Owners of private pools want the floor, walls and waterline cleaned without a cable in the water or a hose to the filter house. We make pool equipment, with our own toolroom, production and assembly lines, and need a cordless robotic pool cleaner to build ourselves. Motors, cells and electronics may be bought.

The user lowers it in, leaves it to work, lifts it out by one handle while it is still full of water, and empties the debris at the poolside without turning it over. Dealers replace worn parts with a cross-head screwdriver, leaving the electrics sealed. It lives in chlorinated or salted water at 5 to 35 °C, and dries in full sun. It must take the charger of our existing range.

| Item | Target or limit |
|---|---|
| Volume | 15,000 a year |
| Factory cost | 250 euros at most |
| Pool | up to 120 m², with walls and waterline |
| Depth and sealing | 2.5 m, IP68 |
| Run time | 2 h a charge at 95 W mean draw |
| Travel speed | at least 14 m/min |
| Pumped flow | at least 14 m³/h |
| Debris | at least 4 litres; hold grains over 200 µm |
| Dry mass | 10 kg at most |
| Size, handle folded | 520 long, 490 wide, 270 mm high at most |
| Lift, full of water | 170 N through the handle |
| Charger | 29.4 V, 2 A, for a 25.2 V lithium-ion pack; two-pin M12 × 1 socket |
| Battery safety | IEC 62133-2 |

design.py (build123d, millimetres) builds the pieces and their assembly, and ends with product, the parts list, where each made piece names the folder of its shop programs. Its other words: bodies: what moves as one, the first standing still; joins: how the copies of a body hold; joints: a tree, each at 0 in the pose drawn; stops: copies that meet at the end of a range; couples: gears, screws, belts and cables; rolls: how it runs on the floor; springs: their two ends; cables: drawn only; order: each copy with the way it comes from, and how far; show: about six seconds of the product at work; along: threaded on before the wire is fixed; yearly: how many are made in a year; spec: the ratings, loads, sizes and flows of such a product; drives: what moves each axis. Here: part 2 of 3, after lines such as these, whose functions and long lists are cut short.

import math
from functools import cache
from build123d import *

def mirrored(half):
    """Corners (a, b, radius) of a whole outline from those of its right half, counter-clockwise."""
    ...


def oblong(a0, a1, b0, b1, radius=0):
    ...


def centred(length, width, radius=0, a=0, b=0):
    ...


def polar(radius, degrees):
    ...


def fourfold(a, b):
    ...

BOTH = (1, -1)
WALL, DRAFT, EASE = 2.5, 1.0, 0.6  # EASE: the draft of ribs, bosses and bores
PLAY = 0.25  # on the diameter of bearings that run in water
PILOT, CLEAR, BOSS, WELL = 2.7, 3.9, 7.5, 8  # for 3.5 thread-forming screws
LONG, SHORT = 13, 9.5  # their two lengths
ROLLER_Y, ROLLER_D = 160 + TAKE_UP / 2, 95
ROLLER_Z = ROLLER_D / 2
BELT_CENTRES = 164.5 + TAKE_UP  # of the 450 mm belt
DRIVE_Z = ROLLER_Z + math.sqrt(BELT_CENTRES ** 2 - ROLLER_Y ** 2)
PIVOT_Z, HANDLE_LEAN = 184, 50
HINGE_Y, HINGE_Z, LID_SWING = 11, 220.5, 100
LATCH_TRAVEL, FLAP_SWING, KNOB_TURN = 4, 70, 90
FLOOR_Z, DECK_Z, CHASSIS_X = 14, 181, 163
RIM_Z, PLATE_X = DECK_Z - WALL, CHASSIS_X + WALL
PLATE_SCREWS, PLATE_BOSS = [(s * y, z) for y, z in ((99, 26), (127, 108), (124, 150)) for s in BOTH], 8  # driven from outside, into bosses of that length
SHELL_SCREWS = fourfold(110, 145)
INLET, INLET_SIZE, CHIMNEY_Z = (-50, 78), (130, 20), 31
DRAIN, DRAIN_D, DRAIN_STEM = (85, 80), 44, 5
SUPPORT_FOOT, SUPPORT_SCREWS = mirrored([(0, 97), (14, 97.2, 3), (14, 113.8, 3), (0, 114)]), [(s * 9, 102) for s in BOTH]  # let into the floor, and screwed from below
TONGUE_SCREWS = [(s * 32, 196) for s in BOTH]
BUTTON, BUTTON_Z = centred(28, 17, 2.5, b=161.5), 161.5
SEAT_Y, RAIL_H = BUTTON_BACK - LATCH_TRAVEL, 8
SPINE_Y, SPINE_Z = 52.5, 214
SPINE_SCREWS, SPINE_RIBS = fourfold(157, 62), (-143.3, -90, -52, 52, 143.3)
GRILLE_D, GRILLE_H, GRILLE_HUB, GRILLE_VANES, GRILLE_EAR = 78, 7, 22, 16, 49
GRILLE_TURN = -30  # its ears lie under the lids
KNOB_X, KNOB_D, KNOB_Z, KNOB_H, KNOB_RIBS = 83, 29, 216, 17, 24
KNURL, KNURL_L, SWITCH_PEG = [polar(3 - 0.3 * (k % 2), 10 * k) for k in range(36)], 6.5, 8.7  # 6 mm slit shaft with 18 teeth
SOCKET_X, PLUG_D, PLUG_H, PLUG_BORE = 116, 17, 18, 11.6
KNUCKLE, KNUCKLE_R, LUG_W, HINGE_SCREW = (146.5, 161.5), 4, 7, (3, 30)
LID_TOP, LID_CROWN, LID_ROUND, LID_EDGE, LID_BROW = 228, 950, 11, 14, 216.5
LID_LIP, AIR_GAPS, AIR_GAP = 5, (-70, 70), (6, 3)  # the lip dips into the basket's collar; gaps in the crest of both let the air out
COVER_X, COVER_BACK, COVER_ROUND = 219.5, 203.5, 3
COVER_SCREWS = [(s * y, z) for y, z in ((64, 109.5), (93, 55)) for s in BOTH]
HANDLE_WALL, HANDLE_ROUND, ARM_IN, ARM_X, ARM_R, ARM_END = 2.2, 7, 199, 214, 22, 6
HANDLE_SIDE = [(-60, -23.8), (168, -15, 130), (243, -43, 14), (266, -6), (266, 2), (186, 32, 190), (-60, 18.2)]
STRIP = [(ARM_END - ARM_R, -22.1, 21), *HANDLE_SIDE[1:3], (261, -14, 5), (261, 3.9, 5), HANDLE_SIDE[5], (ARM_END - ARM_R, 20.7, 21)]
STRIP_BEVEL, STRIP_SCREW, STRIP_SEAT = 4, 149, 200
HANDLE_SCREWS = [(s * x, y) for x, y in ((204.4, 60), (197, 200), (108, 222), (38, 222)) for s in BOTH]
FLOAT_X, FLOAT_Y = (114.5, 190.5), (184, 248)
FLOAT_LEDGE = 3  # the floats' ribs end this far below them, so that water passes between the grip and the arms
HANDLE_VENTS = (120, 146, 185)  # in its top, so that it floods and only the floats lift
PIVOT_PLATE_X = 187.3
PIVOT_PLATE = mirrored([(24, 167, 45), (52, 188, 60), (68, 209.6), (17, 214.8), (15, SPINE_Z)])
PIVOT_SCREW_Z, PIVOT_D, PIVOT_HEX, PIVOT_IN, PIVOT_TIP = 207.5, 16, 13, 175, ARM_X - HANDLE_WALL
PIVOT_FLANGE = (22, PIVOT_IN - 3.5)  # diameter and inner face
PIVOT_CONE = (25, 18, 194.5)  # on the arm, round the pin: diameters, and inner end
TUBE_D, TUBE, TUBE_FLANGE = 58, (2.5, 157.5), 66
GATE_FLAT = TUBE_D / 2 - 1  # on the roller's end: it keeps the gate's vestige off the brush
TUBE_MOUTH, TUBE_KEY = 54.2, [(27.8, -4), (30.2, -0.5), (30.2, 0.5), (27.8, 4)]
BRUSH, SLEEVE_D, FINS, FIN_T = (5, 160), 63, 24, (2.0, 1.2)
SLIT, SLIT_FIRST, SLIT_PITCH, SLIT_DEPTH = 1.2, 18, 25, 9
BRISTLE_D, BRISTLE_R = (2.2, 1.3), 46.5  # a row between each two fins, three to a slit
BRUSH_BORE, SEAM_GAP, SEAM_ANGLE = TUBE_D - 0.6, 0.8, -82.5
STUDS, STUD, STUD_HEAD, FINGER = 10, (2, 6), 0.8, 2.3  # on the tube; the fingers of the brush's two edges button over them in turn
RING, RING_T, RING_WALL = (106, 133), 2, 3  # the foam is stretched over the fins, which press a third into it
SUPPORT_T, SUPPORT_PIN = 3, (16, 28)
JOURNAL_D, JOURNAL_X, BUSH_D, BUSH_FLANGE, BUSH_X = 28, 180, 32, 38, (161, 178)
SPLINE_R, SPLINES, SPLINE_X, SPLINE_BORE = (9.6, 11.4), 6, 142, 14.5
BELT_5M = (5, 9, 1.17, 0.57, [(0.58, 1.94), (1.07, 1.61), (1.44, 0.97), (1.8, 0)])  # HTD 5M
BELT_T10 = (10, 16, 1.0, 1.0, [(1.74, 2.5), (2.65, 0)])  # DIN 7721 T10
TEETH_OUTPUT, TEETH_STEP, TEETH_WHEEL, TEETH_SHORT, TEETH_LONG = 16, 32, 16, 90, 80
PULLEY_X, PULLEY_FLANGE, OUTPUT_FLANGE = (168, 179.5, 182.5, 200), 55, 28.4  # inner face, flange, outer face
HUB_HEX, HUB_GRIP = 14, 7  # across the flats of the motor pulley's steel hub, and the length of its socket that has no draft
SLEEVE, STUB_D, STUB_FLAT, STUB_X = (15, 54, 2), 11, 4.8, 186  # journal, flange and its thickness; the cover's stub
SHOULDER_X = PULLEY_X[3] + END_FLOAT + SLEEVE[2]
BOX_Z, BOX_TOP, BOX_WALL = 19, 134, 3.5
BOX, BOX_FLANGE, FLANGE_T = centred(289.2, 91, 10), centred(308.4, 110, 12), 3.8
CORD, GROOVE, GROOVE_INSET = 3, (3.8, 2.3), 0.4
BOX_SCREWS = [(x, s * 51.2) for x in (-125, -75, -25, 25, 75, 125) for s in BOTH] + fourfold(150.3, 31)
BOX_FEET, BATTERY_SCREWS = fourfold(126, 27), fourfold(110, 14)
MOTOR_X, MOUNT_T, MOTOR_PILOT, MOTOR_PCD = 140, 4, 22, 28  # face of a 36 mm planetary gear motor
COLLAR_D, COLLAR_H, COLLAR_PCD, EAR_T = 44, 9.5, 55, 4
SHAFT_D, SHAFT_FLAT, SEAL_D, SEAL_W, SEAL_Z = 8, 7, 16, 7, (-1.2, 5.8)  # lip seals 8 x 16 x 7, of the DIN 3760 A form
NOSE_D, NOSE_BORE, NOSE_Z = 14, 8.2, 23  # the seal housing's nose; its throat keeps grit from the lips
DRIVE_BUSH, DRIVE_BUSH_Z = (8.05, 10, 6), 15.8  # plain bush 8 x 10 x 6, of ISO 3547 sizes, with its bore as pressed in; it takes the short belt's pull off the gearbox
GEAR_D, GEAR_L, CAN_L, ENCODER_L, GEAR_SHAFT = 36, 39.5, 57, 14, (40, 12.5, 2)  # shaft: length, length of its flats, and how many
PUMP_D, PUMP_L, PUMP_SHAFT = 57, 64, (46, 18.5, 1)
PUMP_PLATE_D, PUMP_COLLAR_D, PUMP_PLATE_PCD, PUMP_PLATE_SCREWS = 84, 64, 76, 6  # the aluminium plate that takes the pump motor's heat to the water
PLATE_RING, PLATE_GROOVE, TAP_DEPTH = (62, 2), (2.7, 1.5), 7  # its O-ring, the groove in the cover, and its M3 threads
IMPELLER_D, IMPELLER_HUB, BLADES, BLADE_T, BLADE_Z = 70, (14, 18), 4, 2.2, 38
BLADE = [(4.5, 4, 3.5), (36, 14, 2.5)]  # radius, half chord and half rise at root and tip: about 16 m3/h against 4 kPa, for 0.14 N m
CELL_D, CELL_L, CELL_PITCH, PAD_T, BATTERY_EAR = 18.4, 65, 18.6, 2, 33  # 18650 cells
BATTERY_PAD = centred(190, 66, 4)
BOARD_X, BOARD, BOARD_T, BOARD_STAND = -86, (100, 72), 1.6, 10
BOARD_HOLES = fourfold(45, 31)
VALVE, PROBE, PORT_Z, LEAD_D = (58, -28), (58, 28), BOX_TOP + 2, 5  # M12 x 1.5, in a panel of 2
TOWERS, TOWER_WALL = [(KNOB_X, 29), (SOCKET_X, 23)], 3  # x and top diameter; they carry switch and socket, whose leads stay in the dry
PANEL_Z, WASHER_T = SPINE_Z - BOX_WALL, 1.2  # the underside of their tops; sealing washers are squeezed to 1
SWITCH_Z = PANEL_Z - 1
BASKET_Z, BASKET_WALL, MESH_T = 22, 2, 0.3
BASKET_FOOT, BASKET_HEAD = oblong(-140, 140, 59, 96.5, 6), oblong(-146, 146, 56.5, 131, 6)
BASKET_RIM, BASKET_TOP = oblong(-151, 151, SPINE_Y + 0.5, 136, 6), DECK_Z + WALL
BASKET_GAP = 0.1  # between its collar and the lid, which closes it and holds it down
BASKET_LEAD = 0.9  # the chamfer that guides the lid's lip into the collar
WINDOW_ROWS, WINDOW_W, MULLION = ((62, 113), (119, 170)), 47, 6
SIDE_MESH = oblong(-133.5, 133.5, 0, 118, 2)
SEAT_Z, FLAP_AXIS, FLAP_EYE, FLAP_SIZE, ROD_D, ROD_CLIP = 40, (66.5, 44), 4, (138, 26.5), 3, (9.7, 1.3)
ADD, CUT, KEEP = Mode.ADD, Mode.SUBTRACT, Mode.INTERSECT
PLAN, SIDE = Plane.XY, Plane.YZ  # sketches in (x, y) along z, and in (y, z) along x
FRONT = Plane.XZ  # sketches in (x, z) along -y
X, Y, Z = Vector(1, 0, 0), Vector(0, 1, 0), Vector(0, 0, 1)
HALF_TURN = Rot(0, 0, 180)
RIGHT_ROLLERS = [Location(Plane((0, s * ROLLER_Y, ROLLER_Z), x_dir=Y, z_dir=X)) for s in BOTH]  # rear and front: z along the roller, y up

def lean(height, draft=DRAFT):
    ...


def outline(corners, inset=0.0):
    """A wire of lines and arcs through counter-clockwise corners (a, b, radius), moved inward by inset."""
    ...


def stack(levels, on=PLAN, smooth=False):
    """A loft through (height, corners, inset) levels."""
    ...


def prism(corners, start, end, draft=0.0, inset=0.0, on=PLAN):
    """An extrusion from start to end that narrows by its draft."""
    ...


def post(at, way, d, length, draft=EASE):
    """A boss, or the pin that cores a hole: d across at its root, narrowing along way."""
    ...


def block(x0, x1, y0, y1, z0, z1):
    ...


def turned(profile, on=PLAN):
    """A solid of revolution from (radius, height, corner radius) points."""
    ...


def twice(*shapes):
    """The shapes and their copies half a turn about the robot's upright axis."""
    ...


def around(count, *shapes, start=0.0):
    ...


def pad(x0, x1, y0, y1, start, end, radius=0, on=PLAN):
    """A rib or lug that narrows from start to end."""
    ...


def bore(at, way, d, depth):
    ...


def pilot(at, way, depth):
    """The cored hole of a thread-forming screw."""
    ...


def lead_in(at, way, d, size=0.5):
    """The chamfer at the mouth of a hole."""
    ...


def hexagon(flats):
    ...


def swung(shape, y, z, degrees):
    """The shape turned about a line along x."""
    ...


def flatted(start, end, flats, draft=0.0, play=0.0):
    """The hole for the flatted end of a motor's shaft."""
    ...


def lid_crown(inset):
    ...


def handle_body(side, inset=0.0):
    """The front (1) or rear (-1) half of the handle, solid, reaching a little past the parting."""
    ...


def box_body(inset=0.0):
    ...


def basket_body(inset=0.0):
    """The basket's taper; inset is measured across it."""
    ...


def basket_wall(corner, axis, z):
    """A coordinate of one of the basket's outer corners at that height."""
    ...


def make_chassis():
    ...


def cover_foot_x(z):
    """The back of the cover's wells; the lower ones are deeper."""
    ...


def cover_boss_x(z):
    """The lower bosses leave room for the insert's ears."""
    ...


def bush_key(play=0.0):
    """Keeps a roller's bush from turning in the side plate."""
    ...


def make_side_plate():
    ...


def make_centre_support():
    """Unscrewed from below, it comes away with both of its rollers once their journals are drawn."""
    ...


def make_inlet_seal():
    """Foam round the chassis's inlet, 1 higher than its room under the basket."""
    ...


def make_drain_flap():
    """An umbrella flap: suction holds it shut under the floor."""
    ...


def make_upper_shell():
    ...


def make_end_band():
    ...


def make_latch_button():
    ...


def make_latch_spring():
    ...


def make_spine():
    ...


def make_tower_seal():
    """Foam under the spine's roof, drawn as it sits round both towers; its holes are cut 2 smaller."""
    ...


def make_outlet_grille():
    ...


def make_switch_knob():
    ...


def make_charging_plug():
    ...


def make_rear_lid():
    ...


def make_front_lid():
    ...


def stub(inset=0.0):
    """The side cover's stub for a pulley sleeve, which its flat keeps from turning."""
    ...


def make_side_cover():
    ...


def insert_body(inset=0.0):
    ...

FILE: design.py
def make_side_insert():
    back = COVER_BACK - WALL
    ears = [(y, z) for y, z in COVER_SCREWS if cover_boss_x(z) < COVER_BACK]
    with BuildPart() as insert:
        add(insert_body())
        add([prism(oblong(*sorted((y * 0.74, y * 1.06)), z - 6, z + 6, 3), back - WALL, back, on=SIDE) for y, z in ears])
        add(insert_body(WALL), mode=CUT)
        add([bore((back, y, z), -X, CLEAR, 4) for y, z in ears], mode=CUT)
    return insert.part


# ---------------------------------------------------------------- handle
def handle_holes(more=0.0):
    """On the parting: the pivot pins' sockets, the ways of the strips' screws and bosses, and the vents."""
    holes = [prism(hexagon(PIVOT_HEX + 0.1 + more), ARM_IN - 2, PIVOT_TIP, EASE, on=SIDE), bore((PIVOT_CONE[2] - 1, 0, 0), X, PIVOT_D - 0.1 + more, ARM_IN + 0.3 - PIVOT_CONE[2]), bore((205, 0, 0), X, CLEAR + more, 12),
             bore((STRIP_SEAT - 0.3, STRIP_SCREW, 0), -X, WELL + 1 + more, 35), bore((STRIP_SEAT - 1, STRIP_SCREW, 0), X, CLEAR + more, 5), bore((207, STRIP_SCREW, 0), X, BOSS + 0.6 + more, 10),
             *[bore((x, FLOAT_Y[1] + 2, 0), Y, 3 + more, 14) for x in HANDLE_VENTS]]
    return holes + [hole.mirror(SIDE) for hole in holes]


def handle_half(side):
    """A shell of the handle with the ribs that seat the pivot pin and the strip's screw."""
    inside = handle_body(side, HANDLE_WALL / 2)
    with BuildPart() as shell:
        add(handle_body(side))
        add(handle_body(side, HANDLE_WALL), mode=CUT)
        ribs = [pad(s * 205.5, s * 208.3, -30, 18, side * 30, -side) for s in BOTH] + [pad(s * STRIP_SEAT, s * (STRIP_SEAT + WALL), STRIP_SCREW - 9, STRIP_SCREW + 9, side * 40, -side) for s in BOTH]
        ribs += [pad(s * x - 1, s * x + 1, FLOAT_Y[0] - FLOAT_LEDGE, 270, side * 45, -side) - Pos(s * sum(FLOAT_X) / 2, 0, 0) * make_handle_float() for s in BOTH for x in (135, 158)]  # cradle the floats
        bosses = [post((x, y, side * 50), -Z * side, (BOSS if side > 0 else WELL + 3.6) + 2 * lean(50, EASE), 51) for x, y in HANDLE_SCREWS]
        add([feature & inside for feature in ribs + bosses])
        add([Solid.make_cone(PIVOT_CONE[0] / 2, PIVOT_CONE[1] / 2, ARM_IN + 0.8 - PIVOT_CONE[2], Plane((s * (ARM_IN + 0.8), 0, 0), x_dir=Y, z_dir=-X * s)) for s in BOTH])
        split(bisect_by=PLAN, keep=Keep.TOP if side > 0 else Keep.BOTTOM)
        add(handle_holes(), mode=CUT)
    return shell.part


def make_handle_front():
    with BuildPart() as shell:
        add(handle_half(1))
        add([pilot((x, y, 0), Z, max(11.5, handle_depth(y) - 4)) for x, y in HANDLE_SCREWS], mode=CUT)
    return shell.part


def handle_depth(y):
    """Height of the handle's front above its parting."""
    return (prism(HANDLE_SIDE, 0, 1, on=SIDE) & block(0, 1, y + 1, y + 2, 0, 60)).bounding_box().max.Z


def make_handle_rear():
    with BuildPart() as shell:
        add(handle_half(-1))
        add([hole for x, y in HANDLE_SCREWS for hole in (post((x, y, -50), Z, WELL - 0.4 + 2 * lean(50, EASE), 50 - WALL), bore((x, y, 0), -Z, CLEAR, 4))], mode=CUT)
    return shell.part


def make_handle_float():
    half = (FLOAT_X[1] - FLOAT_X[0]) / 2
    section = [(FLOAT_Y[0], -18, 3), (238, -35, 6), (FLOAT_Y[1], -22, 3), (FLOAT_Y[1], 4.5, 3), (FLOAT_Y[0], 24, 3)]
    with BuildPart() as foam:
        add(stack([(-half, section, lean(half)), (0, section, 0), (half, section, lean(half))], SIDE))
    return foam.part


def strip_room(more=0.0):
    return stack([(ARM_X - 1, STRIP, 2 - more), (ARM_X + 0.6, STRIP, 2.1 - more), (COVER_X - 2 + more, STRIP, STRIP_BEVEL + 0.8 - more)], SIDE)


@cache
def make_right_strip():
    with BuildPart() as strip:
        add(stack([(ARM_X, STRIP, 0), (ARM_X + 1.5, STRIP, 0.03), (COVER_X, STRIP, STRIP_BEVEL)], SIDE))
        add(strip_room(), mode=CUT)
        add([post((COVER_X - 1, 0, 0), -X, 15, COVER_X - 1 - ARM_X), post((COVER_X - 1, STRIP_SCREW, 0), -X, BOSS, COVER_X - 1 - STRIP_SEAT - WALL)])
        add([prism(hexagon(9.5), COVER_X + 1, ARM_X + 2, DRAFT, on=SIDE), bore((ARM_X, 0, 0), X, CLEAR, 4), pilot((STRIP_SEAT + WALL, STRIP_SCREW, 0), X, 14.5)], mode=CUT)
    return strip.part


def make_left_strip():
    with BuildPart() as strip:
        add(make_right_strip().mirror(SIDE))
    return strip.part


def make_pivot_plate():
    back, axis = PIVOT_PLATE_X - WALL, Pos(0, 0, PIVOT_Z)
    root = back + 0.5
    with BuildPart() as plate:
        add(prism(PIVOT_PLATE, back, PIVOT_PLATE_X, on=SIDE))
        add(pad(-22, 22, SPINE_Z - WALL - 0.1, SPINE_Z - 0.05, root, CHASSIS_X, on=SIDE))  # closes the spine's end
        add(post((root, 0, PIVOT_Z), -X, PIVOT_D + 5.4, root - PIVOT_IN, 1.5))
        add([post((root, y, z), -X, BOSS + 0.2, root - PLATE_X) for y, z in TONGUE_SCREWS])
        add(post((root, 0, PIVOT_SCREW_Z), -X, WELL + 4, root - PLATE_X))
        add([swung(axis * pad(-0.8, 0.8, -22, -9.5, root, PIVOT_IN + 2, on=SIDE), 0, PIVOT_Z, a) for a in (-120, -60, 60, 120)])  # ribs round the bearing
        add([post((PIVOT_PLATE_X - 0.5, 0, PIVOT_Z), X, 21.5, 2.5, 5), *[swung(axis * pad(-1.1, 1.1, 9.5, 13, PIVOT_PLATE_X - 0.5, PIVOT_PLATE_X + 1.6, on=SIDE), 0, PIVOT_Z, 30 * k) for k in range(12)]])  # toothed collar
        add([pilot((PLATE_X, y, z), X, 18.5) for y, z in TONGUE_SCREWS], mode=CUT)
        add([post((PIVOT_IN, 0, PIVOT_Z), X, PIVOT_D + PLAY, 20), post((PIVOT_PLATE_X, 0, PIVOT_SCREW_Z), -X, WELL, PIVOT_PLATE_X - PLATE_X - WALL), bore((PLATE_X, 0, PIVOT_SCREW_Z), X, CLEAR, 4)], mode=CUT)
    return plate.part


def make_pivot_pin():
    """Along x, in the handle's coordinates."""
    back, tip = PIVOT_FLANGE[1], PIVOT_TIP
    with BuildPart() as pin:
        add([bore((back, 0, 0), X, PIVOT_FLANGE[0], 3), post((back + 3, 0, 0), X, PIVOT_D, ARM_IN - 3.9 - back)])
        add(prism(hexagon(PIVOT_HEX), ARM_IN - 2, tip, EASE, on=SIDE))
        add([post((back, 0, 0), X, 11, ARM_IN - 3 - back), post((ARM_IN - 4, 0, 0), X, 8.4, 7)], mode=CUT)
        add([post((tip, 0, 0), -X, 10, 7.5) - post((tip - 7.5, 0, 0), X, BOSS - 0.5, 7.5), pilot((tip, 0, 0), -X, 11)], mode=CUT)  # the boss for the pivot's screw
    return pin.part


# ---------------------------------------------------------------- rollers, along z from the middle of the robot
SPLINE = [(*polar(r, 360 / SPLINES * k + a), 0.8) for k in range(SPLINES) for r, a in zip((SPLINE_R[0], SPLINE_R[1], SPLINE_R[1], SPLINE_R[0]), (-19, -11, 11, 19))]


def spline(start, end, inset):
    return prism(SPLINE, start, end, EASE, inset)


def spline_shaft(root, tip):
    """With a lead-in at its tip."""
    ease = math.copysign(1.5, tip - root)
    inset = 0.05 + lean(tip - ease - root, EASE)
    return spline(root, tip - ease, 0.05) + stack([(tip - ease, SPLINE, inset), (tip, SPLINE, inset + 0.7)])


def spline_socket(mouth, floor):
    """With a lead-in at its mouth."""
    ease = math.copysign(1.2, floor - mouth)
    return spline(mouth + ease, floor, -0.1) + stack([(mouth, SPLINE, -0.8), (mouth + ease, SPLINE, -0.1)])


def stud_places():
    pitch = (BRUSH[1] - BRUSH[0]) / STUDS
    return [BRUSH[0] + (k + 0.5) * pitch for k in range(STUDS)]


def stud(z, start, end, more=0.0):
    """A length of one of the tube's studs, which stand along +x."""
    return prism(centred(STUD[0] + 2 * more, STUD[1] + 2 * more, STUD[0] / 2 + more - 0.1, b=z), start, end, on=SIDE)


def tube_lugs(play):
    return around(4, pad(TUBE_MOUTH / 2 - 1, TUBE_D / 2 + 4, -4 - play, 4 + play, TUBE[1] + 0.5, TUBE[1] - 6 - play), start=45)


def make_roller_tube():
    (start, end), (pin, length) = TUBE, SUPPORT_PIN
    with BuildPart() as tube:
        with BuildSketch(FRONT):
            Polygon((0, start), (TUBE_FLANGE / 2, start), (TUBE_FLANGE / 2, BRUSH[0] - 0.3), (TUBE_D / 2, BRUSH[0]), (TUBE_D / 2, end), (0, end), align=None)
        revolve(axis=Axis.Z)
        add(HALF_TURN * prism(TUBE_KEY, start + 1, end - 8))  # the key that drives the brush
        add([part for z in stud_places() for part in (stud(z, TUBE_D / 2 - 0.5, SLEEVE_D / 2), stud(z, SLEEVE_D / 2, SLEEVE_D / 2 + 1.3, STUD_HEAD))])
        add(post((0, 0, end), -Z, TUBE_MOUTH, end - start - WALL), mode=CUT)
        add(post((0, 0, start + 1), Z, pin + 5.5, length - 1))
        add([post((0, 0, 0), Z, pin + PLAY, start + length), lead_in((0, 0, start), Z, pin + PLAY)], mode=CUT)
        add(tube_lugs(0.05), mode=CUT)
        with Locations(PLAN.offset(start)), PolarLocations(18, 4):  # it floods
            Cylinder(3.5, 2 * WALL + 1, mode=CUT)
    return tube.part


def make_roller_end():
    end, face = TUBE[1], BRUSH[1]
    with BuildPart() as cap:
        add(bore((0, 0, end), Z, TUBE_D, face - end))
        split(bisect_by=SIDE.offset(GATE_FLAT), keep=Keep.BOTTOM)
        add(post((0, 0, end), -Z, TUBE_MOUTH + 0.06, 12) - post((0, 0, end - 12), Z, TUBE_MOUTH - 4.6, 12))
        add([Rot(0, 0, SEAM_ANGLE) * lug & post((0, 0, end), -Z, TUBE_D - 0.1, 12) for lug in tube_lugs(0)])
        add(post((0, 0, end), -Z, JOURNAL_D - 1, end - SPLINE_X))
        add(spline_socket(face, SPLINE_X - 1), mode=CUT)
        with Locations(PLAN.offset(end)), PolarLocations(21.7, 4):
            Cylinder(2, 2 * WALL + 1, mode=CUT)
    return cap.part


def make_roller_journal():
    """Plugs into the roller through its bush, and takes the pulley; drawn out, it frees the roller's outer end."""
    face = BRUSH[1]
    with BuildPart() as journal:
        add([bore((0, 0, BUSH_X[1]), Z, JOURNAL_D, JOURNAL_X - BUSH_X[1]), post((0, 0, BUSH_X[1]), -Z, JOURNAL_D, BUSH_X[1] - face)])
        chamfer(journal.edges().group_by(Axis.Z)[0], 0.6)
        add(spline_shaft(face, SPLINE_X))
        add([spline_socket(JOURNAL_X, face + WALL), post((0, 0, SPLINE_X), Z, SPLINE_BORE, face - SPLINE_X)], mode=CUT)
    return journal.part


def slit_places():
    return [SLIT_FIRST + k * SLIT_PITCH for k in range(6)]


def brush_fin():
    """One fin along +x, with its slits and its notch for the climbing ring."""
    (start, end), root, tip = BRUSH, SLEEVE_D / 2 - 0.5, ROLLER_D / 2
    with BuildPart() as fin:
        add(stack([(r, oblong(-t / 2, t / 2, start + inset, end - inset), 0) for r, t, inset in zip((root, tip), FIN_T, (0, lean(tip - root)))], SIDE))
        add([prism(centred(6, SLIT, b=z), tip - SLIT_DEPTH, tip + 1, -DRAFT, on=SIDE) for z in slit_places() if not RING[0] < z < RING[1]], mode=CUT)
        add(block(tip - RING_T, tip + 1, -2, 2, *RING), mode=CUT)
    return fin.part


def brush_bristles():
    """One row along +x; none stands under the climbing ring."""
    root, places = SLEEVE_D / 2 - 0.5, [z + k * SLIT_PITCH / 6 for z in slit_places() for k in (-1, 1, 3)]
    return [Solid.make_cone(BRISTLE_D[0] / 2, BRISTLE_D[1] / 2, BRISTLE_R - root, Plane((root, 0, z), z_dir=X)) for z in places if not RING[0] - 2 < z < RING[1] + 2]


def brush_seam():
    """Along +x: the gap that winds between the fingers of the brush's two edges, and the fingers' slots."""
    start, end, pitch = BRUSH_BORE / 2 - 2, SLEEVE_D / 2, (BRUSH[1] - BRUSH[0]) / STUDS
    tips = [block(start, end, s * FINGER, s * (FINGER + SEAM_GAP), z - (pitch + SEAM_GAP) / 2, z + (pitch + SEAM_GAP) / 2) for k, z in enumerate(stud_places()) for s in [(-1) ** k]]
    flanks = [block(start, end, -FINGER - SEAM_GAP, FINGER + SEAM_GAP, z - (pitch + SEAM_GAP) / 2, z - (pitch - SEAM_GAP) / 2) for z in stud_places()[1:]]
    return [*tips, *flanks, *[stud(z, start, end + 0.1) for z in stud_places()]]


def brush_groove():
    return prism(TUBE_KEY, 0, BRUSH[1] + 1, inset=-0.05)


def make_brush():
    """A soft sleeve with an open seam: it is wrapped round the tube and buttoned over its studs."""
    start, end = BRUSH
    with BuildPart() as brush:
        with BuildSketch(PLAN.offset(start)):
            Circle(SLEEVE_D / 2)
            Circle(BRUSH_BORE / 2, mode=CUT)
        extrude(amount=end - start)
        add([*brush_seam(), HALF_TURN * brush_groove()], mode=CUT)
        add(around(FINS, brush_fin(), start=180 / FINS), clean=False)
        add([Rot(0, 0, k * 360 / FINS) * bristle for bristle in brush_bristles() for k in range(1, FINS)], clean=False)
    return brush.part


def make_climbing_ring():
    with BuildPart() as ring:
        with BuildSketch(PLAN.offset(RING[0])):
            Circle(ROLLER_D / 2)
            Circle(ROLLER_D / 2 - RING_WALL, mode=CUT)
        extrude(amount=RING[1] - RING[0])
    return ring.part


def make_roller_bush():
    (start, end), r, outer = BUSH_X, (JOURNAL_D + PLAY) / 2, BUSH_D / 2 - 0.05  # a hand fit
    r_start, outer_end = r - lean(end - start, EASE), outer - lean(end - CHASSIS_X, EASE)
    with BuildPart() as bush:
        with BuildSketch(FRONT):
            Polygon((r_start, start), (BUSH_FLANGE / 2, start), (BUSH_FLANGE / 2, CHASSIS_X), (outer, CHASSIS_X), (outer_end, end - 0.5), (outer_end - 0.4, end), (r + 0.4, end), (r, end - 0.5), align=None)
        revolve(axis=Axis.Z)
        add(bush_key())
    return bush.part


# ---------------------------------------------------------------- pulleys and belts
def pitch_radius(belt, teeth):
    return belt[0] * teeth / (2 * math.pi)


def toothed(belt, teeth, start, end):
    """A toothed rim with a groove on +x: drafted, true to size in its middle, and with a lead-in at its free end."""
    half, tooth, way = lean(end - start, EASE) / 2, belt[4], math.copysign(1, end - start)
    r, depth, width = pitch_radius(belt, teeth) - belt[3] + half, tooth[0][1] + 0.25, tooth[-1][0] + 0.2
    groove = [(r - depth, -tooth[0][0] - 0.5, 0.9), (r + 0.5, -width - 0.2), (r + 0.5, width + 0.2), (r - depth, tooth[0][0] + 0.5, 0.9)]
    rim = turned([(0, start), (r, start), (r - 2 * half, end - way), (r - 2 * half - 0.8, end), (0, end)])
    return rim - around(teeth, prism(groove, start, end, -EASE))


def make_roller_pulley():
    """Stepped: the short belt runs inboard of the flange, the long one outboard."""
    inner, flange, step, outer = PULLEY_X
    with BuildPart() as pulley:
        add(bore((0, 0, flange), Z, PULLEY_FLANGE, step - flange))
        add([toothed(BELT_5M, TEETH_STEP, flange, inner), toothed(BELT_T10, TEETH_WHEEL, step, outer)])
        add([post((0, 0, inner), Z, 39.6, JOURNAL_X - inner), post((0, 0, outer), -Z, 39, outer - step, 1.5)], mode=CUT)
        add([spline_shaft(JOURNAL_X, CHASSIS_X), post((0, 0, step), Z, SLEEVE[0] + 5.6, outer - step, 1.5)])
        add(around(4, pad(9, 20, -0.8, 0.8, step, outer - 3), start=180 / TEETH_WHEEL))
        add([post((0, 0, outer), -Z, SLEEVE[0] + PLAY, outer - step), lead_in((0, 0, outer), -Z, SLEEVE[0] + PLAY), post((0, 0, CHASSIS_X), Z, SPLINE_BORE, JOURNAL_X - CHASSIS_X)], mode=CUT)
    return pulley.part


def make_pulley_sleeve():
    """Carries the pulley on the cover's stub, and guides the long belt."""
    (d, flange, t), r = SLEEVE, STUB_D / 2
    face = SHOULDER_X - t
    tip = d / 2 - lean(face - STUB_X, EASE)
    with BuildPart() as sleeve:
        with BuildSketch(FRONT):
            Polygon((0, STUB_X), (tip - 0.5, STUB_X), (tip, STUB_X + 0.5), (d / 2, face), (flange / 2, face), (flange / 2, face + t - 0.5), (d / 2, face + t), (r + 0.4, face + t), (r - 1, face + t - 1.4), (0, face + t - 1.4), align=None)
        revolve(axis=Axis.Z)
        add(stub(-0.05), mode=CUT)  # a hand fit
    return sleeve.part


def make_output_pulley():
    """From the motor's face along its shaft."""
    start, tip, socket = PULLEY_X[0] - MOTOR_X, GEAR_SHAFT[0], hexagon(HUB_HEX - 0.08)
    with BuildPart() as pulley:
        add([bore((0, 0, start), Z, OUTPUT_FLANGE, 1.4), toothed(BELT_5M, TEETH_OUTPUT, start + 1.4, tip), post((0, 0, tip), Z, 19, WALL, 3)])
        add([prism(socket, tip - HUB_GRIP, tip), prism(socket, tip - HUB_GRIP, start, -EASE), prism(socket, start, start + 0.6, 30, -0.35), bore((0, 0, tip), Z, 4.4, WALL)], mode=CUT)
    return pulley.part


def hub_bore(start, end):
    return flatted(start, end, GEAR_SHAFT[2], play=0.1)


def make_pulley_hub():
    """Takes the shaft's two flats in steel, and spreads their torque over a hexagon in the pulley."""
    start, tip = PULLEY_X[0] - MOTOR_X, GEAR_SHAFT[0]
    with BuildPart() as hub:
        with BuildSketch(PLAN.offset(start)):
            RegularPolygon(HUB_HEX / 2, 6, major_radius=False)
            fillet(vertices(), 1)
        extrude(amount=tip - start)
        add(hub_bore(start, tip), mode=CUT)
        chamfer(hub.faces().sort_by(Axis.Z)[0].inner_wires()[0].edges(), 0.4)
    return hub.part


def free_run(belt, teeth, n1, n2, centres):
    """The unstretched length of one straight run."""
    taper = math.asin(pitch_radius(belt, n1 - n2) / centres)
    return belt[0] * (teeth - (n1 + n2) / 2 - (n1 - n2) * taper / math.pi) / 2


def belt_loop(belt, teeth, n1, n2, centres, phase=0.0):
    """A belt round pulleys at the origin and on +x; its first tooth lies phase along the upper run."""
    pitch, width, back, land, tooth = belt
    r1, r2 = pitch_radius(belt, n1), pitch_radius(belt, n2)
    a = math.asin((r1 - r2) / centres)
    run, wrap = free_run(belt, teeth, n1, n2, centres), r2 * (math.pi - 2 * a)
    dx, dy = polar(centres * math.cos(a) / run, math.degrees(a))

    def spot(s, h):
        s %= pitch * teeth
        if s < run:
            return (r1 + h) * math.sin(a) + s * dx, (r1 + h) * math.cos(a) - s * dy
        if s < run + wrap:
            return tuple(Vector(centres, 0) + Vector(polar(r2 + h, 90 - math.degrees(a + (s - run) / r2))))[:2]
        if (s := s - run - wrap) < run:
            return centres + (r2 + h) * math.sin(a) - s * dx, -(r2 + h) * math.cos(a) - s * dy
        return polar(r1 + h, math.degrees(a - (s - run) / r1) - 90)
    flanks = [(-u, -land - depth) for u, depth in tooth[::-1]] + [(u, -land - depth) for u, depth in tooth]
    (x1, y1), (x2, y2) = spot(0, back), spot(run, back)
    with BuildPart() as loop:
        with BuildSketch(PLAN.offset(-width / 2)):
            with BuildLine():
                Line((x1, y1), (x2, y2))
                ThreePointArc((x2, y2), (centres + r2 + back, 0), (x2, -y2))
                Line((x2, -y2), (x1, -y1))
                ThreePointArc((x1, -y1), (-r1 - back, 0), (x1, y1))
            make_face()
            Polygon(*[spot(phase + k * pitch + u, h) for k in range(teeth) for u, h in flanks][::-1], align=None, mode=CUT)
        extrude(amount=width)
    return loop.part


# the short belt runs from a roller up to the motor; its teeth lie in the grooves of both pulleys
BELT_WAY = math.degrees(math.atan2(DRIVE_Z - ROLLER_Z, -ROLLER_Y))
BELT_TAPER = math.degrees(math.asin(pitch_radius(BELT_5M, TEETH_STEP - TEETH_OUTPUT) / BELT_CENTRES))
BELT_PHASE = (BELT_WAY + 90 - BELT_TAPER) / 360 * TEETH_STEP % 1 * BELT_5M[0]
OUTPUT_ANGLE = BELT_WAY + 90 - BELT_TAPER - (BELT_PHASE - free_run(BELT_5M, TEETH_SHORT, TEETH_STEP, TEETH_OUTPUT, BELT_CENTRES)) % BELT_5M[0] / BELT_5M[0] * 360 / TEETH_OUTPUT


def make_short_belt():
    return belt_loop(BELT_5M, TEETH_SHORT, TEETH_STEP, TEETH_OUTPUT, BELT_CENTRES, BELT_PHASE)


def make_long_belt():
    return belt_loop(BELT_T10, TEETH_LONG, TEETH_WHEEL, TEETH_WHEEL, 2 * ROLLER_Y)


# ---------------------------------------------------------------- sealed box
MOUNTS = [*twice(Location(Plane((MOTOR_X, 0, DRIVE_Z), x_dir=Y, z_dir=X))), Pos(0, 0, BOX_TOP + BOX_WALL)]  # right, left, pump: the motor's face, z along its shaft
MOTOR_HOLES = [polar(MOTOR_PCD / 2, 45 + 90 * k) for k in range(4)]
COLLAR_HOLES = [polar(COLLAR_PCD / 2, 45 + 90 * k) for k in range(4)]
PUMP_PLATE_HOLES = [polar(PUMP_PLATE_PCD / 2, 360 / PUMP_PLATE_SCREWS * k) for k in range(PUMP_PLATE_SCREWS)]


def mount_collar():
    """Round each drive shaft: a collar for the seal housing, with four bosses."""
    return [post((0, 0, MOUNT_T - 2), Z, COLLAR_D + 5.4, COLLAR_H + 2), *[post((x, y, MOUNT_T - 2), Z, BOSS, COLLAR_H + 2) for x, y in COLLAR_HOLES]]


def mount_holes():
    top = MOUNT_T + COLLAR_H
    return [post((0, 0, top), -Z, COLLAR_D + 0.2, COLLAR_H), bore((0, 0, -1), Z, MOTOR_PILOT + 0.1, 6), *[bore((x, y, -1), Z, 3.4, 6) for x, y in MOTOR_HOLES], *[pilot((x, y, top), -Z, LONG - EAR_T + 1) for x, y in COLLAR_HOLES]]


def make_motor_box():
    floor, under = BOX_Z + BOX_WALL, BOX_TOP - FLANGE_T
    with BuildPart() as box:
        add([box_body(), stack([(BOX_TOP, BOX_FLANGE, 0), (under, BOX_FLANGE, 0.1), (under - 0.5, BOX, 0.5)])])
        add([post((x, y, under + 1), -Z, BOSS - 0.3, 9.5, DRAFT) for x, y in BOX_SCREWS])
        add([stack([(under + 1, centred(3.2, 10, 0, x, s * 48.5), 0), (45, centred(1.2, 3, 0, x, s * 43.5), 0)]) for x in (-100, -50, 0, 50, 100) for s in BOTH])  # ribs against the water's pressure
        add(box_body(BOX_WALL), mode=CUT)
        add(twice(block(MOTOR_X, MOTOR_X + 2, -19, 19, DRIVE_Z - 19, DRIVE_Z + 19)))  # the gear motors' seats
        add([place * s for place in MOUNTS[:2] for s in mount_collar()])
        add([post((x, y, floor - 1), Z, BOSS, BATTERY_EAR - floor + 1) for x, y in BATTERY_SCREWS + BOX_FEET])
        add([place * s for place in MOUNTS[:2] for s in mount_holes()], mode=CUT)
        add(prism(BOX, BOX_TOP - GROOVE[1], BOX_TOP, inset=GROOVE_INSET - GROOVE[0] / 2) - prism(BOX, 0, 200, inset=GROOVE_INSET + GROOVE[0] / 2), mode=CUT)
        add([pilot((x, y, BOX_TOP), -Z, 10.5) for x, y in BOX_SCREWS] + [pilot((x, y, BATTERY_EAR), -Z, 11) for x, y in BATTERY_SCREWS] + [pilot((x, y, BOX_Z), Z, 11.5) for x, y in BOX_FEET], mode=CUT)
    return box.part


def tower(x, d, wall=0.0, roof=0.0):
    """A tower of the box's cover, solid; with wall and roof, its hollow."""
    return post((x, 0, SPINE_Z - roof), -Z, d - 2 * wall, SPINE_Z - roof - BOX_TOP, -DRAFT)


def make_box_cover():
    top, ring = BOX_TOP + BOX_WALL, sum(PLATE_RING)
    with BuildPart() as cover:
        add(prism(BOX_FLANGE, BOX_TOP, top, DRAFT))
        add(prism(BOX, BOX_TOP, BOX_TOP - 3, inset=BOX_WALL + 0.3) - prism(BOX, 0, 200, inset=BOX_WALL + 2.3))  # locates in the box
        add([pad(x - 1, x + 1, -44, 44, top - 1, top + 5) for x in (-112, -68, -46, 46, KNOB_X, SOCKET_X)])
        add([post((BOARD_X + x, y, BOX_TOP), -Z, BOSS - 0.5, BOARD_STAND) for x, y in BOARD_HOLES])
        add([tower(x, d) for x, d in TOWERS])
        add([post((0, 0, BOX_TOP), -Z, ring + 7, PLATE_GROOVE[1]), *[post((x, y, BOX_TOP), -Z, BOSS, 8.5) for x, y in PUMP_PLATE_HOLES]])  # under the pump's plate
        add([tower(x, d, TOWER_WALL, BOX_WALL) for x, d in TOWERS], mode=CUT)
        add([bore((KNOB_X, 0, PANEL_Z), Z, 10.2, BOX_WALL), bore((KNOB_X - SWITCH_PEG, 0, PANEL_Z), Z, 3.2, 1.7), bore((SOCKET_X, 0, PANEL_Z), Z, 12.2, BOX_WALL)], mode=CUT)
        add([post((0, 0, top), -Z, PUMP_D + 1.2, 6), bore((0, 0, top), -Z, ring + PLATE_GROOVE[0], PLATE_GROOVE[1]) - bore((0, 0, top), -Z, ring - PLATE_GROOVE[0], PLATE_GROOVE[1])], mode=CUT)
        add([pilot((x, y, top), -Z, LONG - MOUNT_T + 0.8) for x, y in PUMP_PLATE_HOLES], mode=CUT)
        add([pilot((BOARD_X + x, y, BOX_TOP - BOARD_STAND), Z, BOARD_STAND) for x, y in BOARD_HOLES], mode=CUT)
        with Locations(*[(x, y, top) for x, y in BOX_SCREWS]):
            Hole(CLEAR / 2, BOX_WALL)
        with Locations(*[(x, y, top) for x, y in (VALVE, PROBE)]):
            CounterBoreHole(12.2 / 2, 21 / 2, top - PORT_Z, BOX_WALL)
    return cover.part


def make_pump_plate():
    """From the pump motor's face, which it cools; the water on its way to the impeller washes its top and collar."""
    top = MOUNT_T + COLLAR_H
    with BuildPart() as plate:
        with BuildSketch(FRONT):
            inner, well, collar, outer = (MOTOR_PILOT + 0.1) / 2, (COLLAR_D + 0.2) / 2, PUMP_COLLAR_D / 2, PUMP_PLATE_D / 2
            Polygon((inner, 0), (outer, 0), (outer, MOUNT_T), (collar, MOUNT_T), (collar, top), (well, top), (well, MOUNT_T), (inner, MOUNT_T), align=None)
            chamfer(vertices().filter_by(lambda v: v.Y > top - 1 or not inner + 1 < v.X < outer - 1), 0.4)
        revolve(axis=Axis.Z)
        with Locations(*[(x, y, MOUNT_T) for x, y in MOTOR_HOLES]):
            Hole(3.4 / 2, MOUNT_T)
        with Locations(*[(x, y, MOUNT_T) for x, y in PUMP_PLATE_HOLES]):
            Hole(CLEAR / 2, MOUNT_T)
        add([hole for x, y in COLLAR_HOLES for hole in (bore((x, y, top), -Z, 3, TAP_DEPTH), bore((x, y, top), -Z, 2.5, TAP_DEPTH + 1.5))], mode=CUT)
    return plate.part

def make_seal_housing():
    """From the floor of its collar. Its spigot centres it in the motor's pilot bore; it holds two lip seals, with grease between, and seals round the motor's screws.
    The motor's pilot keeps the seals in. On the drives, a bush is pressed into its nose."""
    r, seat, spigot, nose, throat = COLLAR_D / 2 - 0.1, SEAL_D / 2 - 0.05, MOTOR_PILOT / 2 - 0.02, NOSE_D / 2, NOSE_BORE / 2
    foot, web, flange = SEAL_Z[0] - 0.5, SEAL_Z[1] + SEAL_W, COLLAR_H + WALL
    grip, mouth = (DRIVE_BUSH[1] - 0.05) / 2, DRIVE_BUSH_Z + DRIVE_BUSH[2]
    with BuildPart() as housing:
        with BuildSketch(FRONT):
            Polygon((grip + 0.25, NOSE_Z), (grip, mouth), (grip, DRIVE_BUSH_Z), (throat + 0.03, DRIVE_BUSH_Z), (throat, web + 0.5),
                    (throat + 0.4, web), (seat - lean(web - foot, EASE), web), (seat, foot + 0.9), (seat + 0.35, foot), (spigot - 0.4, foot), (spigot, foot + 0.4), (spigot, 0.3), (spigot + 0.1, COLLAR_H),
                    (17.7, COLLAR_H), (17.5, 0.3), (18.8, 0.3), (18.9, 1.95), (r - 0.1, 1.95), (r, COLLAR_H), (r + 2, COLLAR_H), (r + 2, flange),
                    (spigot - 0.3, flange), (spigot - 0.4, web + WALL), (nose + 0.05, web + WALL), (nose - 0.03, NOSE_Z - 0.8), (nose - 0.6, NOSE_Z), align=None)
        revolve(axis=Axis.Z)
        add(around(4, prism(oblong(19.5, COLLAR_PCD / 2 + 4.2, -4.2, 4.2, 4), COLLAR_H, COLLAR_H + EAR_T), start=45))
        with Locations(*[(x, y, COLLAR_H + EAR_T) for x, y in COLLAR_HOLES]):
            Hole(CLEAR / 2, EAR_T)
    return housing.part


def blade(below=0.0):
    """A twisted blade along +x, which lifts the water as it turns counter-clockwise; with below, the room so far under its middle, which widens downward."""
    levels = []
    for r, chord, rise in BLADE:
        t = BLADE_T / 2 * math.hypot(1, rise / chord)
        low, high, foot = (-below, 0, chord + lean(below, 4)) if below else (-t, t, chord)
        levels.append((r, [(-foot, BLADE_Z + rise + low), (foot, BLADE_Z - rise + low), (chord, BLADE_Z - rise + high), (-chord, BLADE_Z + rise + high)], 0))
    return stack(levels, SIDE)


def make_impeller():
    """From the motor's face along its shaft."""
    (d, grip), tip = IMPELLER_HUB, PUMP_SHAFT[0]
    with BuildPart() as impeller:
        add(around(BLADES, blade()))
        add(bore((0, 0, 0), Z, IMPELLER_D, 60), mode=KEEP)
        add(turned([(0, tip - grip), (d / 2, tip - grip), (d / 2 - lean(grip + 4), tip + WALL + 1.5, 0.4), (4.3, tip + WALL + 1.5), (4.2, tip + WALL), (0, tip + WALL)]))
        add(around(BLADES, post((0, 0, tip - grip), Z, d + 0.2, grip, -DRAFT) & blade(20)))  # under the blades the hub's draft turns round
        add([flatted(tip - grip, tip, PUMP_SHAFT[2], EASE, 0.02), lead_in((0, 0, tip - grip), Z, SHAFT_D + 0.4), bore((0, 0, tip), Z, 4.4, WALL)], mode=CUT)
    return impeller.part


def make_battery_pad():
    with BuildPart() as foam:
        add(prism(BATTERY_PAD, 0, PAD_T + 1))
    return foam.part


def make_control_board():
    with BuildPart() as board:
        with BuildSketch():
            RectangleRounded(*BOARD, 3)
            with Locations(*BOARD_HOLES):
                Circle(CLEAR / 2, mode=CUT)
        extrude(amount=BOARD_T)
    return board.part


# ---------------------------------------------------------------- baskets
def end_window(margin=0.0):
    low, high = WINDOW_ROWS[0][0] - margin, WINDOW_ROWS[1][1] + margin
    return [(basket_wall(0, 1, low) + 10 - margin, low), (basket_wall(2, 1, low) - 10 + margin, low), (basket_wall(2, 1, high) - 10 + margin, high), (basket_wall(0, 1, high) + 10 - margin, high)]


def basket_inlet():
    """Fits the chassis's chimney closely along its long sides, and loosely at its ends."""
    return centred(INLET_SIZE[0] + 0.6, INLET_SIZE[1], 5, *INLET)


def mesh_panels(extra=0.0):
    """The four panels where they lie; with extra, they reach so far into the basket."""
    sides, ends = mesh_places()
    return [*[place * prism(SIDE_MESH, 0, MESH_T + extra) for place in sides], *[place * prism(end_mesh_corners(), -extra * (s > 0), MESH_T + extra * (s < 0)) for place, s in zip(ends, BOTH)]]


def make_basket():
    """Moulded over its four mesh panels, which lie flush with the inside."""
    chimney = basket_inlet()
    with BuildPart() as collar:
        add(prism(BASKET_HEAD, BASKET_TOP, LID_TOP, EASE, BASKET_WALL - WALL))
        add(prism(BASKET_HEAD, BASKET_TOP, LID_TOP, -EASE, BASKET_WALL), mode=CUT)
        add(lid_crown(WALL + BASKET_GAP), mode=KEEP)
        chamfer(collar.faces().sort_by(Axis.Z)[-1].inner_wires()[0].edges(), BASKET_LEAD)
    with BuildPart() as basket:
        add([basket_body(), prism(BASKET_RIM, DECK_Z, BASKET_TOP)])
        add(basket_body(BASKET_WALL), mode=CUT)
        add(collar.part)  # it is also the grip
        add([block(x - AIR_GAP[0] / 2, x + AIR_GAP[0] / 2, 50, 70, 210, 230) - lid_crown(WALL + AIR_GAP[1]) for x in AIR_GAPS], mode=CUT)
        add(prism(chimney, BASKET_Z + 1, SEAT_Z, DRAFT, -4.4))  # the flap's seat, over the chassis's chimney
        add([pad(x - 1, x + 1, INLET[1] - 5.5, INLET[1] + 5.5, BASKET_Z + 1, SEAT_Z + 18) for x in (INLET[0] + s * (FLAP_SIZE[0] / 2 + 1.1) for s in BOTH)])  # cheeks beside the flap
        add([prism(chimney, BASKET_Z - 1, SEAT_Z + 1, DRAFT, -2.05), prism(chimney, BASKET_Z, BASKET_Z + 2, 40, -3.4)], mode=CUT)
        add([prism(centred(WINDOW_W, high - low, 3, k * (WINDOW_W + MULLION), (low + high) / 2), -40, -150, on=FRONT) for k in range(-2, 3) for low, high in WINDOW_ROWS], mode=CUT)
        add(prism([(*c, 3) for c in end_window()], -160, 160, on=SIDE) - block(-170, 170, 0, 200, WINDOW_ROWS[0][1], WINDOW_ROWS[1][0]), mode=CUT)
        add([bore((s * 145, *FLAP_AXIS), -X * s, ROD_D - 0.1, 8) for s in BOTH], mode=CUT)
        add(mesh_panels(0.5), mode=CUT)
    return basket.part


def mesh_places():
    """Each panel lies in the inner face of its wall, with its lower edge on the origin: long panels, then end panels."""
    z, rise = WINDOW_ROWS[0][0] - 3.5, BASKET_TOP - BASKET_Z
    slope = lambda corner, axis: (BASKET_HEAD[corner][axis] - BASKET_FOOT[corner][axis]) / rise
    sides = [Plane((0, basket_wall(corner, 1, z) + s * BASKET_WALL, z), x_dir=-X * s, z_dir=(0, s, -s * slope(corner, 1))).offset(-MESH_T) for corner, s in ((0, 1), (2, -1))]
    ends = [Plane((s * (basket_wall(2, 0, z) - BASKET_WALL), 0, z), x_dir=Y, z_dir=(1, 0, -s * slope(2, 0))).offset(-MESH_T * (s < 0)) for s in BOTH]
    return [Location(p) for p in sides], [Location(p) for p in ends]


def make_side_mesh():
    with BuildPart() as mesh:
        add(prism(SIDE_MESH, 0, MESH_T))
    return mesh.part


def end_mesh_corners():
    corners = end_window(3.5)
    return [(y, z - corners[0][1], 2) for y, z in corners]


def make_end_mesh():
    with BuildPart() as mesh:
        add(prism(end_mesh_corners(), 0, MESH_T))
    return mesh.part


def flap_section():
    """About the rod: eye, blade, and the fin that meets the basket's wall when it is open."""
    reach = FLAP_AXIS[0] - basket_wall(0, 1, FLAP_AXIS[1] + 5) - BASKET_WALL
    with BuildSketch() as section:
        Circle(FLAP_EYE)
        with Locations((FLAP_SIZE[1] / 2, 1 - FLAP_EYE)):
            Rectangle(FLAP_SIZE[1], 2)
        with Locations(Rot(0, 0, 180 - FLAP_SWING)):
            Polygon((0, -1), (1, -3.5), (reach, -6), (reach, -4), (2.5, 1), align=None)
        Circle((ROD_D + 0.3) / 2, mode=CUT)
    return section.sketch


def make_inlet_flap():
    with BuildPart() as flap:
        extrude(flap_section(), FLAP_SIZE[0] / 2, both=True)
    return flap.part


ROD_CLIP_X = basket_wall(2, 0, FLAP_AXIS[1] + ROD_CLIP[0] / 2)
ROD_L = 2 * round(ROD_CLIP_X + 3)


def make_flap_rod():
    with BuildPart() as rod:
        Cylinder(ROD_D / 2, ROD_L)
    return rod.part


# ---------------------------------------------------------------- bought parts
def pan_screw(d, length, head, high, point):
    with BuildPart() as screw:
        add(turned([(0, -length), (point[0], -length), (d / 2, point[1] - length), (d / 2, 0), (head / 2, 0), (head / 2, high, high / 2), (0, high)]))
        add([block(-a, a, -b, b, high - 1.5, high) for a, b in ((head / 4, 0.4), (0.4, head / 4))], mode=CUT)
    return screw.part


def make_tapping_screw(length):
    return pan_screw(3.5, length, 6.6, 2.9, (0.35, 2.8))


def make_machine_screw(d, length):
    return pan_screw(d, length, *{3: (5.6, 2.4), 4: (8, 3.1)}[d], (0.39 * d, 0.12 * d))


def make_nut(d, flats, high):
    with BuildPart() as nut:
        add(prism(hexagon(flats), 0, high))
        add(bore((0, 0, 0), Z, d, high), mode=CUT)
    return nut.part


def make_rod_clip():
    r, (d, high) = ROD_D / 2 - 0.03, ROD_CLIP
    with BuildPart() as clip:
        add(turned([(d / 2, 0), (d / 2, 0.2), (3.6, 0.2), (r, high), (r, high - 0.25), (3.5, 0)]))
        add(around(4, block(1, 3.3, -0.3, 0.3, -1, 2)), mode=CUT)
    return clip.part


def make_o_ring(d, cord):
    with BuildPart() as ring:
        Torus((d + cord) / 2, cord / 2)
    return ring.part


def make_box_seal():
    path = outline(BOX, GROOVE_INSET)
    with BuildPart() as cord:
        with BuildSketch(Plane(path @ 0, z_dir=path % 0)):
            Circle(CORD / 2)
        sweep(path=path)
    return cord.part


def make_shaft_seal():
    r, h, w = SHAFT_D / 2, (SEAL_D - SHAFT_D) / 2, SEAL_W
    section = [(0.93, 0), (1, 0.1), (1, 0.9), (0.93, 1), (0.76, 1), (0.72, 0.28), (0.42, 0.28), (0.36, 0.45), (0.52, 0.62), (0.52, 0.9), (0.35, 0.95), (0, 0.72), (0.22, 0.28), (0.25, 0)]
    with BuildPart() as seal:
        add(turned([(r + a * h, b * w) for a, b in section]))
    return seal.part


def make_drive_bush():
    inner, outer, length = DRIVE_BUSH
    with BuildPart() as bush:
        with BuildSketch():
            Circle(outer / 2)
            Circle(inner / 2, mode=CUT)
        extrude(amount=length)
        chamfer(bush.faces().sort_by(Axis.Z)[0].edges(), 0.3)
    return bush.part


def motor_face():
    """Pilot, and the holes of a motor's face."""
    return bore((0, 0, 0), Z, MOTOR_PILOT, 2), [bore((0, 0, 3), -Z, SHAFT_D + 0.1, 17), *[bore((x, y, 0), -Z, 3, 7) for x, y in MOTOR_HOLES]]


def make_gearbox():
    spigot, holes = motor_face()
    with BuildPart() as gearbox:
        add(bore((0, 0, 0), -Z, GEAR_D, GEAR_L))
        chamfer(gearbox.edges().filter_by(GeomType.CIRCLE), 0.4)
        add(spigot)
        add(holes, mode=CUT)
    return gearbox.part


def make_drive_motor():
    end = -GEAR_L - CAN_L
    with BuildPart() as motor:
        add(turned([(0, end), (GEAR_D / 2 - 0.1, end, 1), (GEAR_D / 2 - 0.1, -GEAR_L), (0, -GEAR_L)]))
        add([bore((0, 0, end), -Z, GEAR_D - 4, ENCODER_L), block(14, 19, -7.5, 7.5, end - 3, end - 11)])  # the encoder and its six-way plug
    return motor.part


def make_motor_shaft(length, flat, flats):
    """Its tip has a 20 degree lead-in and its flats run out at 30, so that they pass the seals' lips."""
    r, face = SHAFT_D / 2, SHAFT_FLAT - SHAFT_D / 2
    run_out = (r + 1 - face) / math.tan(math.radians(30))
    with BuildPart() as shaft:
        add(turned([(0, -14), (r, -14), (r, length - 1.6), (r - lean(1.6, 20), length), (0, length)]))
        add(around(flats, prism([(face, length - flat), (r + 1, length - flat - run_out), (r + 1, length + 1), (face, length + 1)], -r, r, on=FRONT)), mode=CUT)
        add(bore((0, 0, length), -Z, 4, 10), mode=CUT)
    return shaft.part


def make_pump_motor():
    spigot, holes = motor_face()
    r = PUMP_D / 2
    with BuildPart() as motor:
        add(turned([(0, -PUMP_L), (r, -PUMP_L, 2), (r, 14 - PUMP_L), (r - 0.6, 14 - PUMP_L), (r - 0.6, -10), (r, -10), (r, 0, 1), (0, 0)]))
        add([spigot, block(-6, 6, -r - 4, 2 - r, 3 - PUMP_L, 11 - PUMP_L)])  # the plug of its built-in driver
        add(holes, mode=CUT)
    return motor.part


CELL_RISE = CELL_PITCH * math.sin(math.radians(60))
CELL_AXES = [((k - (count - 1) / 2) * CELL_PITCH, 0.6 + CELL_D / 2 + row * CELL_RISE) for row, count in enumerate((11, 10)) for k in range(count)]
PACK_X, PACK_H = 5.5 * CELL_PITCH + 1.5, CELL_D + CELL_RISE + 1.2
PACK = mirrored([(PACK_X, 0, 3), (PACK_X, CELL_D, 3), (PACK_X - CELL_PITCH / 2, PACK_H, 6)])


def cells():
    return [bore((x, -CELL_L / 2, z), Y, CELL_D - 0.4, CELL_L) for x, z in CELL_AXES]


def make_battery():
    """Eleven cells under ten, between their nickel strips, with the protection board on top."""
    with BuildPart() as pack:
        add(cells())
        add([prism(PACK, s * CELL_L / 2, s * (CELL_L / 2 + 0.4), inset=5, on=FRONT) for s in BOTH])
        add(block(-60, 60, -22, 22, PACK_H - 1.5, PACK_H + 3))
    return pack.part


def make_battery_holder():
    ear = BATTERY_EAR - BOX_Z - BOX_WALL - PAD_T
    with BuildPart() as holder:
        add([prism(PACK, s * (CELL_L / 2 - 9), s * CELL_L / 2, on=FRONT) for s in BOTH])
        add([block(s * (PACK_X - 1), s * (PACK_X + 12), -CELL_L / 2, CELL_L / 2, ear, ear + 3) for s in BOTH])
        add(cells() + [bore((x, y, ear), Z, CLEAR, 3) for x, y in BATTERY_SCREWS], mode=CUT)
    return holder.part


def make_relief_valve():
    with BuildPart() as valve:
        add([bore((0, 0, 1), -Z, 12, 8), prism(hexagon(17), 1, 5), turned([(0, 5), (8, 5), (8, 12, 2), (0, 12)])])
        add([bore((0, 0, -7), Z, 6, 10), *around(4, block(6, 9, -2, 2, 6, 8.5))], mode=CUT)  # its inlet and outlets, with the poppet shut between them
    return valve.part


def make_sealing_washer(d, outer):
    with BuildPart() as washer:
        add(turned(oblong(d / 2 + 0.05, outer / 2, 0, WASHER_T)))
    return washer.part


def make_water_probe():
    with BuildPart() as probe:
        add([bore((0, 0, 1), -Z, 12, 8), prism(hexagon(15), 1, 5), *[bore((s * 3.5, 0, 5), Z, 2, 8) for s in BOTH]])
    return probe.part


def make_switch():
    """From its shoulder."""
    with BuildPart() as switch:
        add([turned([(0, -22), (11, -22, 2), (11, 0), (5, 0), (5, 8), (0, 8)]), post((0, 0, -22), -Z, 9, 5, 8), bore((-SWITCH_PEG, 0, 0), Z, 3, 2.5)])  # its peg keeps it from turning
        add(bore((0, 0, 8), -Z, 6.1, 12), mode=CUT)
    return switch.part


def make_switch_shaft():
    tip = KNOB_Z + KNOB_H - 3.5 - SWITCH_Z
    with BuildPart() as shaft:
        add([bore((0, 0, -4), Z, 6, tip - KNURL_L + 3), prism(KNURL, tip - KNURL_L - 1, tip, inset=0.001)])
        add(block(-4, 4, -0.5, 0.5, tip - KNURL_L - 2, tip), mode=CUT)
    return shaft.part


def make_charging_socket():
    """From the top of its tower; it is fitted from behind, on its lead."""
    shoulder = SWITCH_Z - SPINE_Z
    with BuildPart() as socket:
        add(turned([(0, -24), (4, -24), (5, -12), (8, -12), (8, shoulder), (6, shoulder), (6, 9), (4.5, 9), (4.5, 2), (0, 2)]))
        add([bore((s * 2, 0, 2), Z, 1.2, 5) for s in BOTH])
    return socket.part


# ---------------------------------------------------------------- places
def facing(at, way):
    """A screw's place: its head bears at that point and looks that way."""
    return Location(Plane(origin=at, z_dir=way))


HOME = Location()
PAIR = [HOME, HALF_TURN]  # right and left, or rear and front
HANDLE_AT = Pos(0, 0, PIVOT_Z) * Rot(90 - HANDLE_LEAN, 0, 0)
HANDLE_FRONT = Vector(0, *polar(1, 180 - HANDLE_LEAN))
ROLLERS = twice(*RIGHT_ROLLERS)  # right rear, right front, left front, left rear
BRUSHES = [place * Rot(0, 0, SEAM_ANGLE) for place in ROLLERS]
OUTPUTS = [place * Rot(0, 0, OUTPUT_ANGLE) for place in MOUNTS[:2]]
DRIVE_MOTORS = [MOUNTS[0], MOUNTS[1] * HALF_TURN]  # both plugs look to the rear
GRILLE_AT = Pos(0, 0, SPINE_Z) * Rot(0, 0, GRILLE_TURN)
BOARD_AT = Pos(BOARD_X, 0, BOX_TOP - BOARD_STAND) * Rot(180, 0, 0)
COVER_TOP = BOX_TOP + BOX_WALL
BOX_FLOOR = BOX_Z + BOX_WALL
SIDE_MESHES, END_MESHES = mesh_places()

if __name__ == "__main__":
    long_screw, short_screw, motor_screw, shaft_screw = make_tapping_screw(LONG), make_tapping_screw(SHORT), make_machine_screw(3, 10), make_machine_screw(4, 10)

    def copies(piece, places):
        return [place * piece for place in places]

    assembly = Compound(children=[
        HOME * make_chassis(),  # Chassis-1
        *copies(make_side_plate(), PAIR),  # Side plate
        *copies(long_screw, twice(*[facing((CHASSIS_X + PLATE_BOSS + WALL, y, z), X) for y, z in PLATE_SCREWS])),  # Plate screw
        *copies(make_centre_support(), PAIR),  # Centre support
        *copies(short_screw, twice(*[facing((x, y, FLOOR_Z), -Z) for x, y in SUPPORT_SCREWS])),  # Support screw
        *copies(make_drain_flap(), twice(Pos(*DRAIN, FLOOR_Z))),  # Drain flap
        *copies(make_inlet_seal(), PAIR),  # Inlet seal
        HOME * make_upper_shell(),  # Upper shell-1
        *copies(long_screw, [facing((x, y, DECK_Z), Z) for x, y in SHELL_SCREWS]),  # Shell screw
        *copies(make_end_band(), PAIR),  # End band
        *copies(make_latch_button(), PAIR),  # Latch button
        *copies(make_latch_spring(), twice(facing((0, SEAT_Y, BUTTON_Z), Y))),  # Latch spring
        HOME * make_spine(),  # Spine-1
        HOME * make_tower_seal(),  # Tower seal-1
        *copies(long_screw, [facing((x, y, DECK_Z + WALL), Z) for x, y in SPINE_SCREWS]),  # Spine screw
        GRILLE_AT * make_outlet_grille(),  # Outlet grille-1
        *copies(short_screw, [GRILLE_AT * Pos(0, s * GRILLE_EAR, 2) for s in BOTH]),  # Grille screw
        Pos(KNOB_X, 0, SWITCH_Z) * make_switch(),  # Power switch-1
        Pos(KNOB_X, 0, SWITCH_Z) * make_switch_shaft(),  # Switch shaft-1
        Pos(KNOB_X, 0, PANEL_Z - WASHER_T) * make_sealing_washer(10, 14),  # Switch washer-1
        Pos(KNOB_X, 0, SPINE_Z) * make_nut(10, 12, 2),  # Switch nut-1
        Pos(KNOB_X, 0, KNOB_Z) * make_switch_knob(),  # Switch knob-1
        Pos(SOCKET_X, 0, SPINE_Z) * make_charging_socket(),  # Charging socket-1
        Pos(SOCKET_X, 0, SPINE_Z) * make_nut(12, 14, 2),  # Socket nut-1
        Pos(SOCKET_X, 0, SPINE_Z + 2) * make_charging_plug(),  # Charging plug-1
        HOME * make_rear_lid(),  # Rear lid-1
        HOME * make_front_lid(),  # Front lid-1
        *copies(make_machine_screw(*HINGE_SCREW), [facing((sx * (KNUCKLE[1] + 0.5 + LUG_W), sy * HINGE_Y, HINGE_Z), X * sx) for sx, sy in fourfold(1, 1)]),  # Hinge screw
        *copies(make_side_cover(), PAIR),  # Side cover
        *copies(make_side_insert(), PAIR),  # Side insert
        *copies(long_screw, twice(*[facing((cover_foot_x(z) + WALL, y, z), X) for y, z in COVER_SCREWS])),  # Cover screw
        *copies(make_pivot_plate(), PAIR),  # Pivot plate
        *copies(long_screw, twice(facing((PLATE_X + WALL, 0, PIVOT_SCREW_Z), X))),  # Pivot plate screw
        *copies(long_screw, twice(*[facing((CHASSIS_X, y, z), -X) for y, z in TONGUE_SCREWS])),  # Tongue screw
        HANDLE_AT * make_handle_front(),  # Handle front shell-1
        HANDLE_AT * make_handle_rear(),  # Handle rear shell-1
        *copies(long_screw, [HANDLE_AT * facing((x, y, -WALL), -Z) for x, y in HANDLE_SCREWS]),  # Handle screw
        *copies(make_handle_float(), [HANDLE_AT * Pos(s * sum(FLOAT_X) / 2, 0, 0) for s in BOTH]),  # Handle float
        HANDLE_AT * make_right_strip(),  # Right handle strip-1
        HANDLE_AT * make_left_strip(),  # Left handle strip-1
        *copies(long_screw, [HANDLE_AT * facing((s * STRIP_SEAT, STRIP_SCREW, 0), -X * s) for s in BOTH]),  # Strip screw
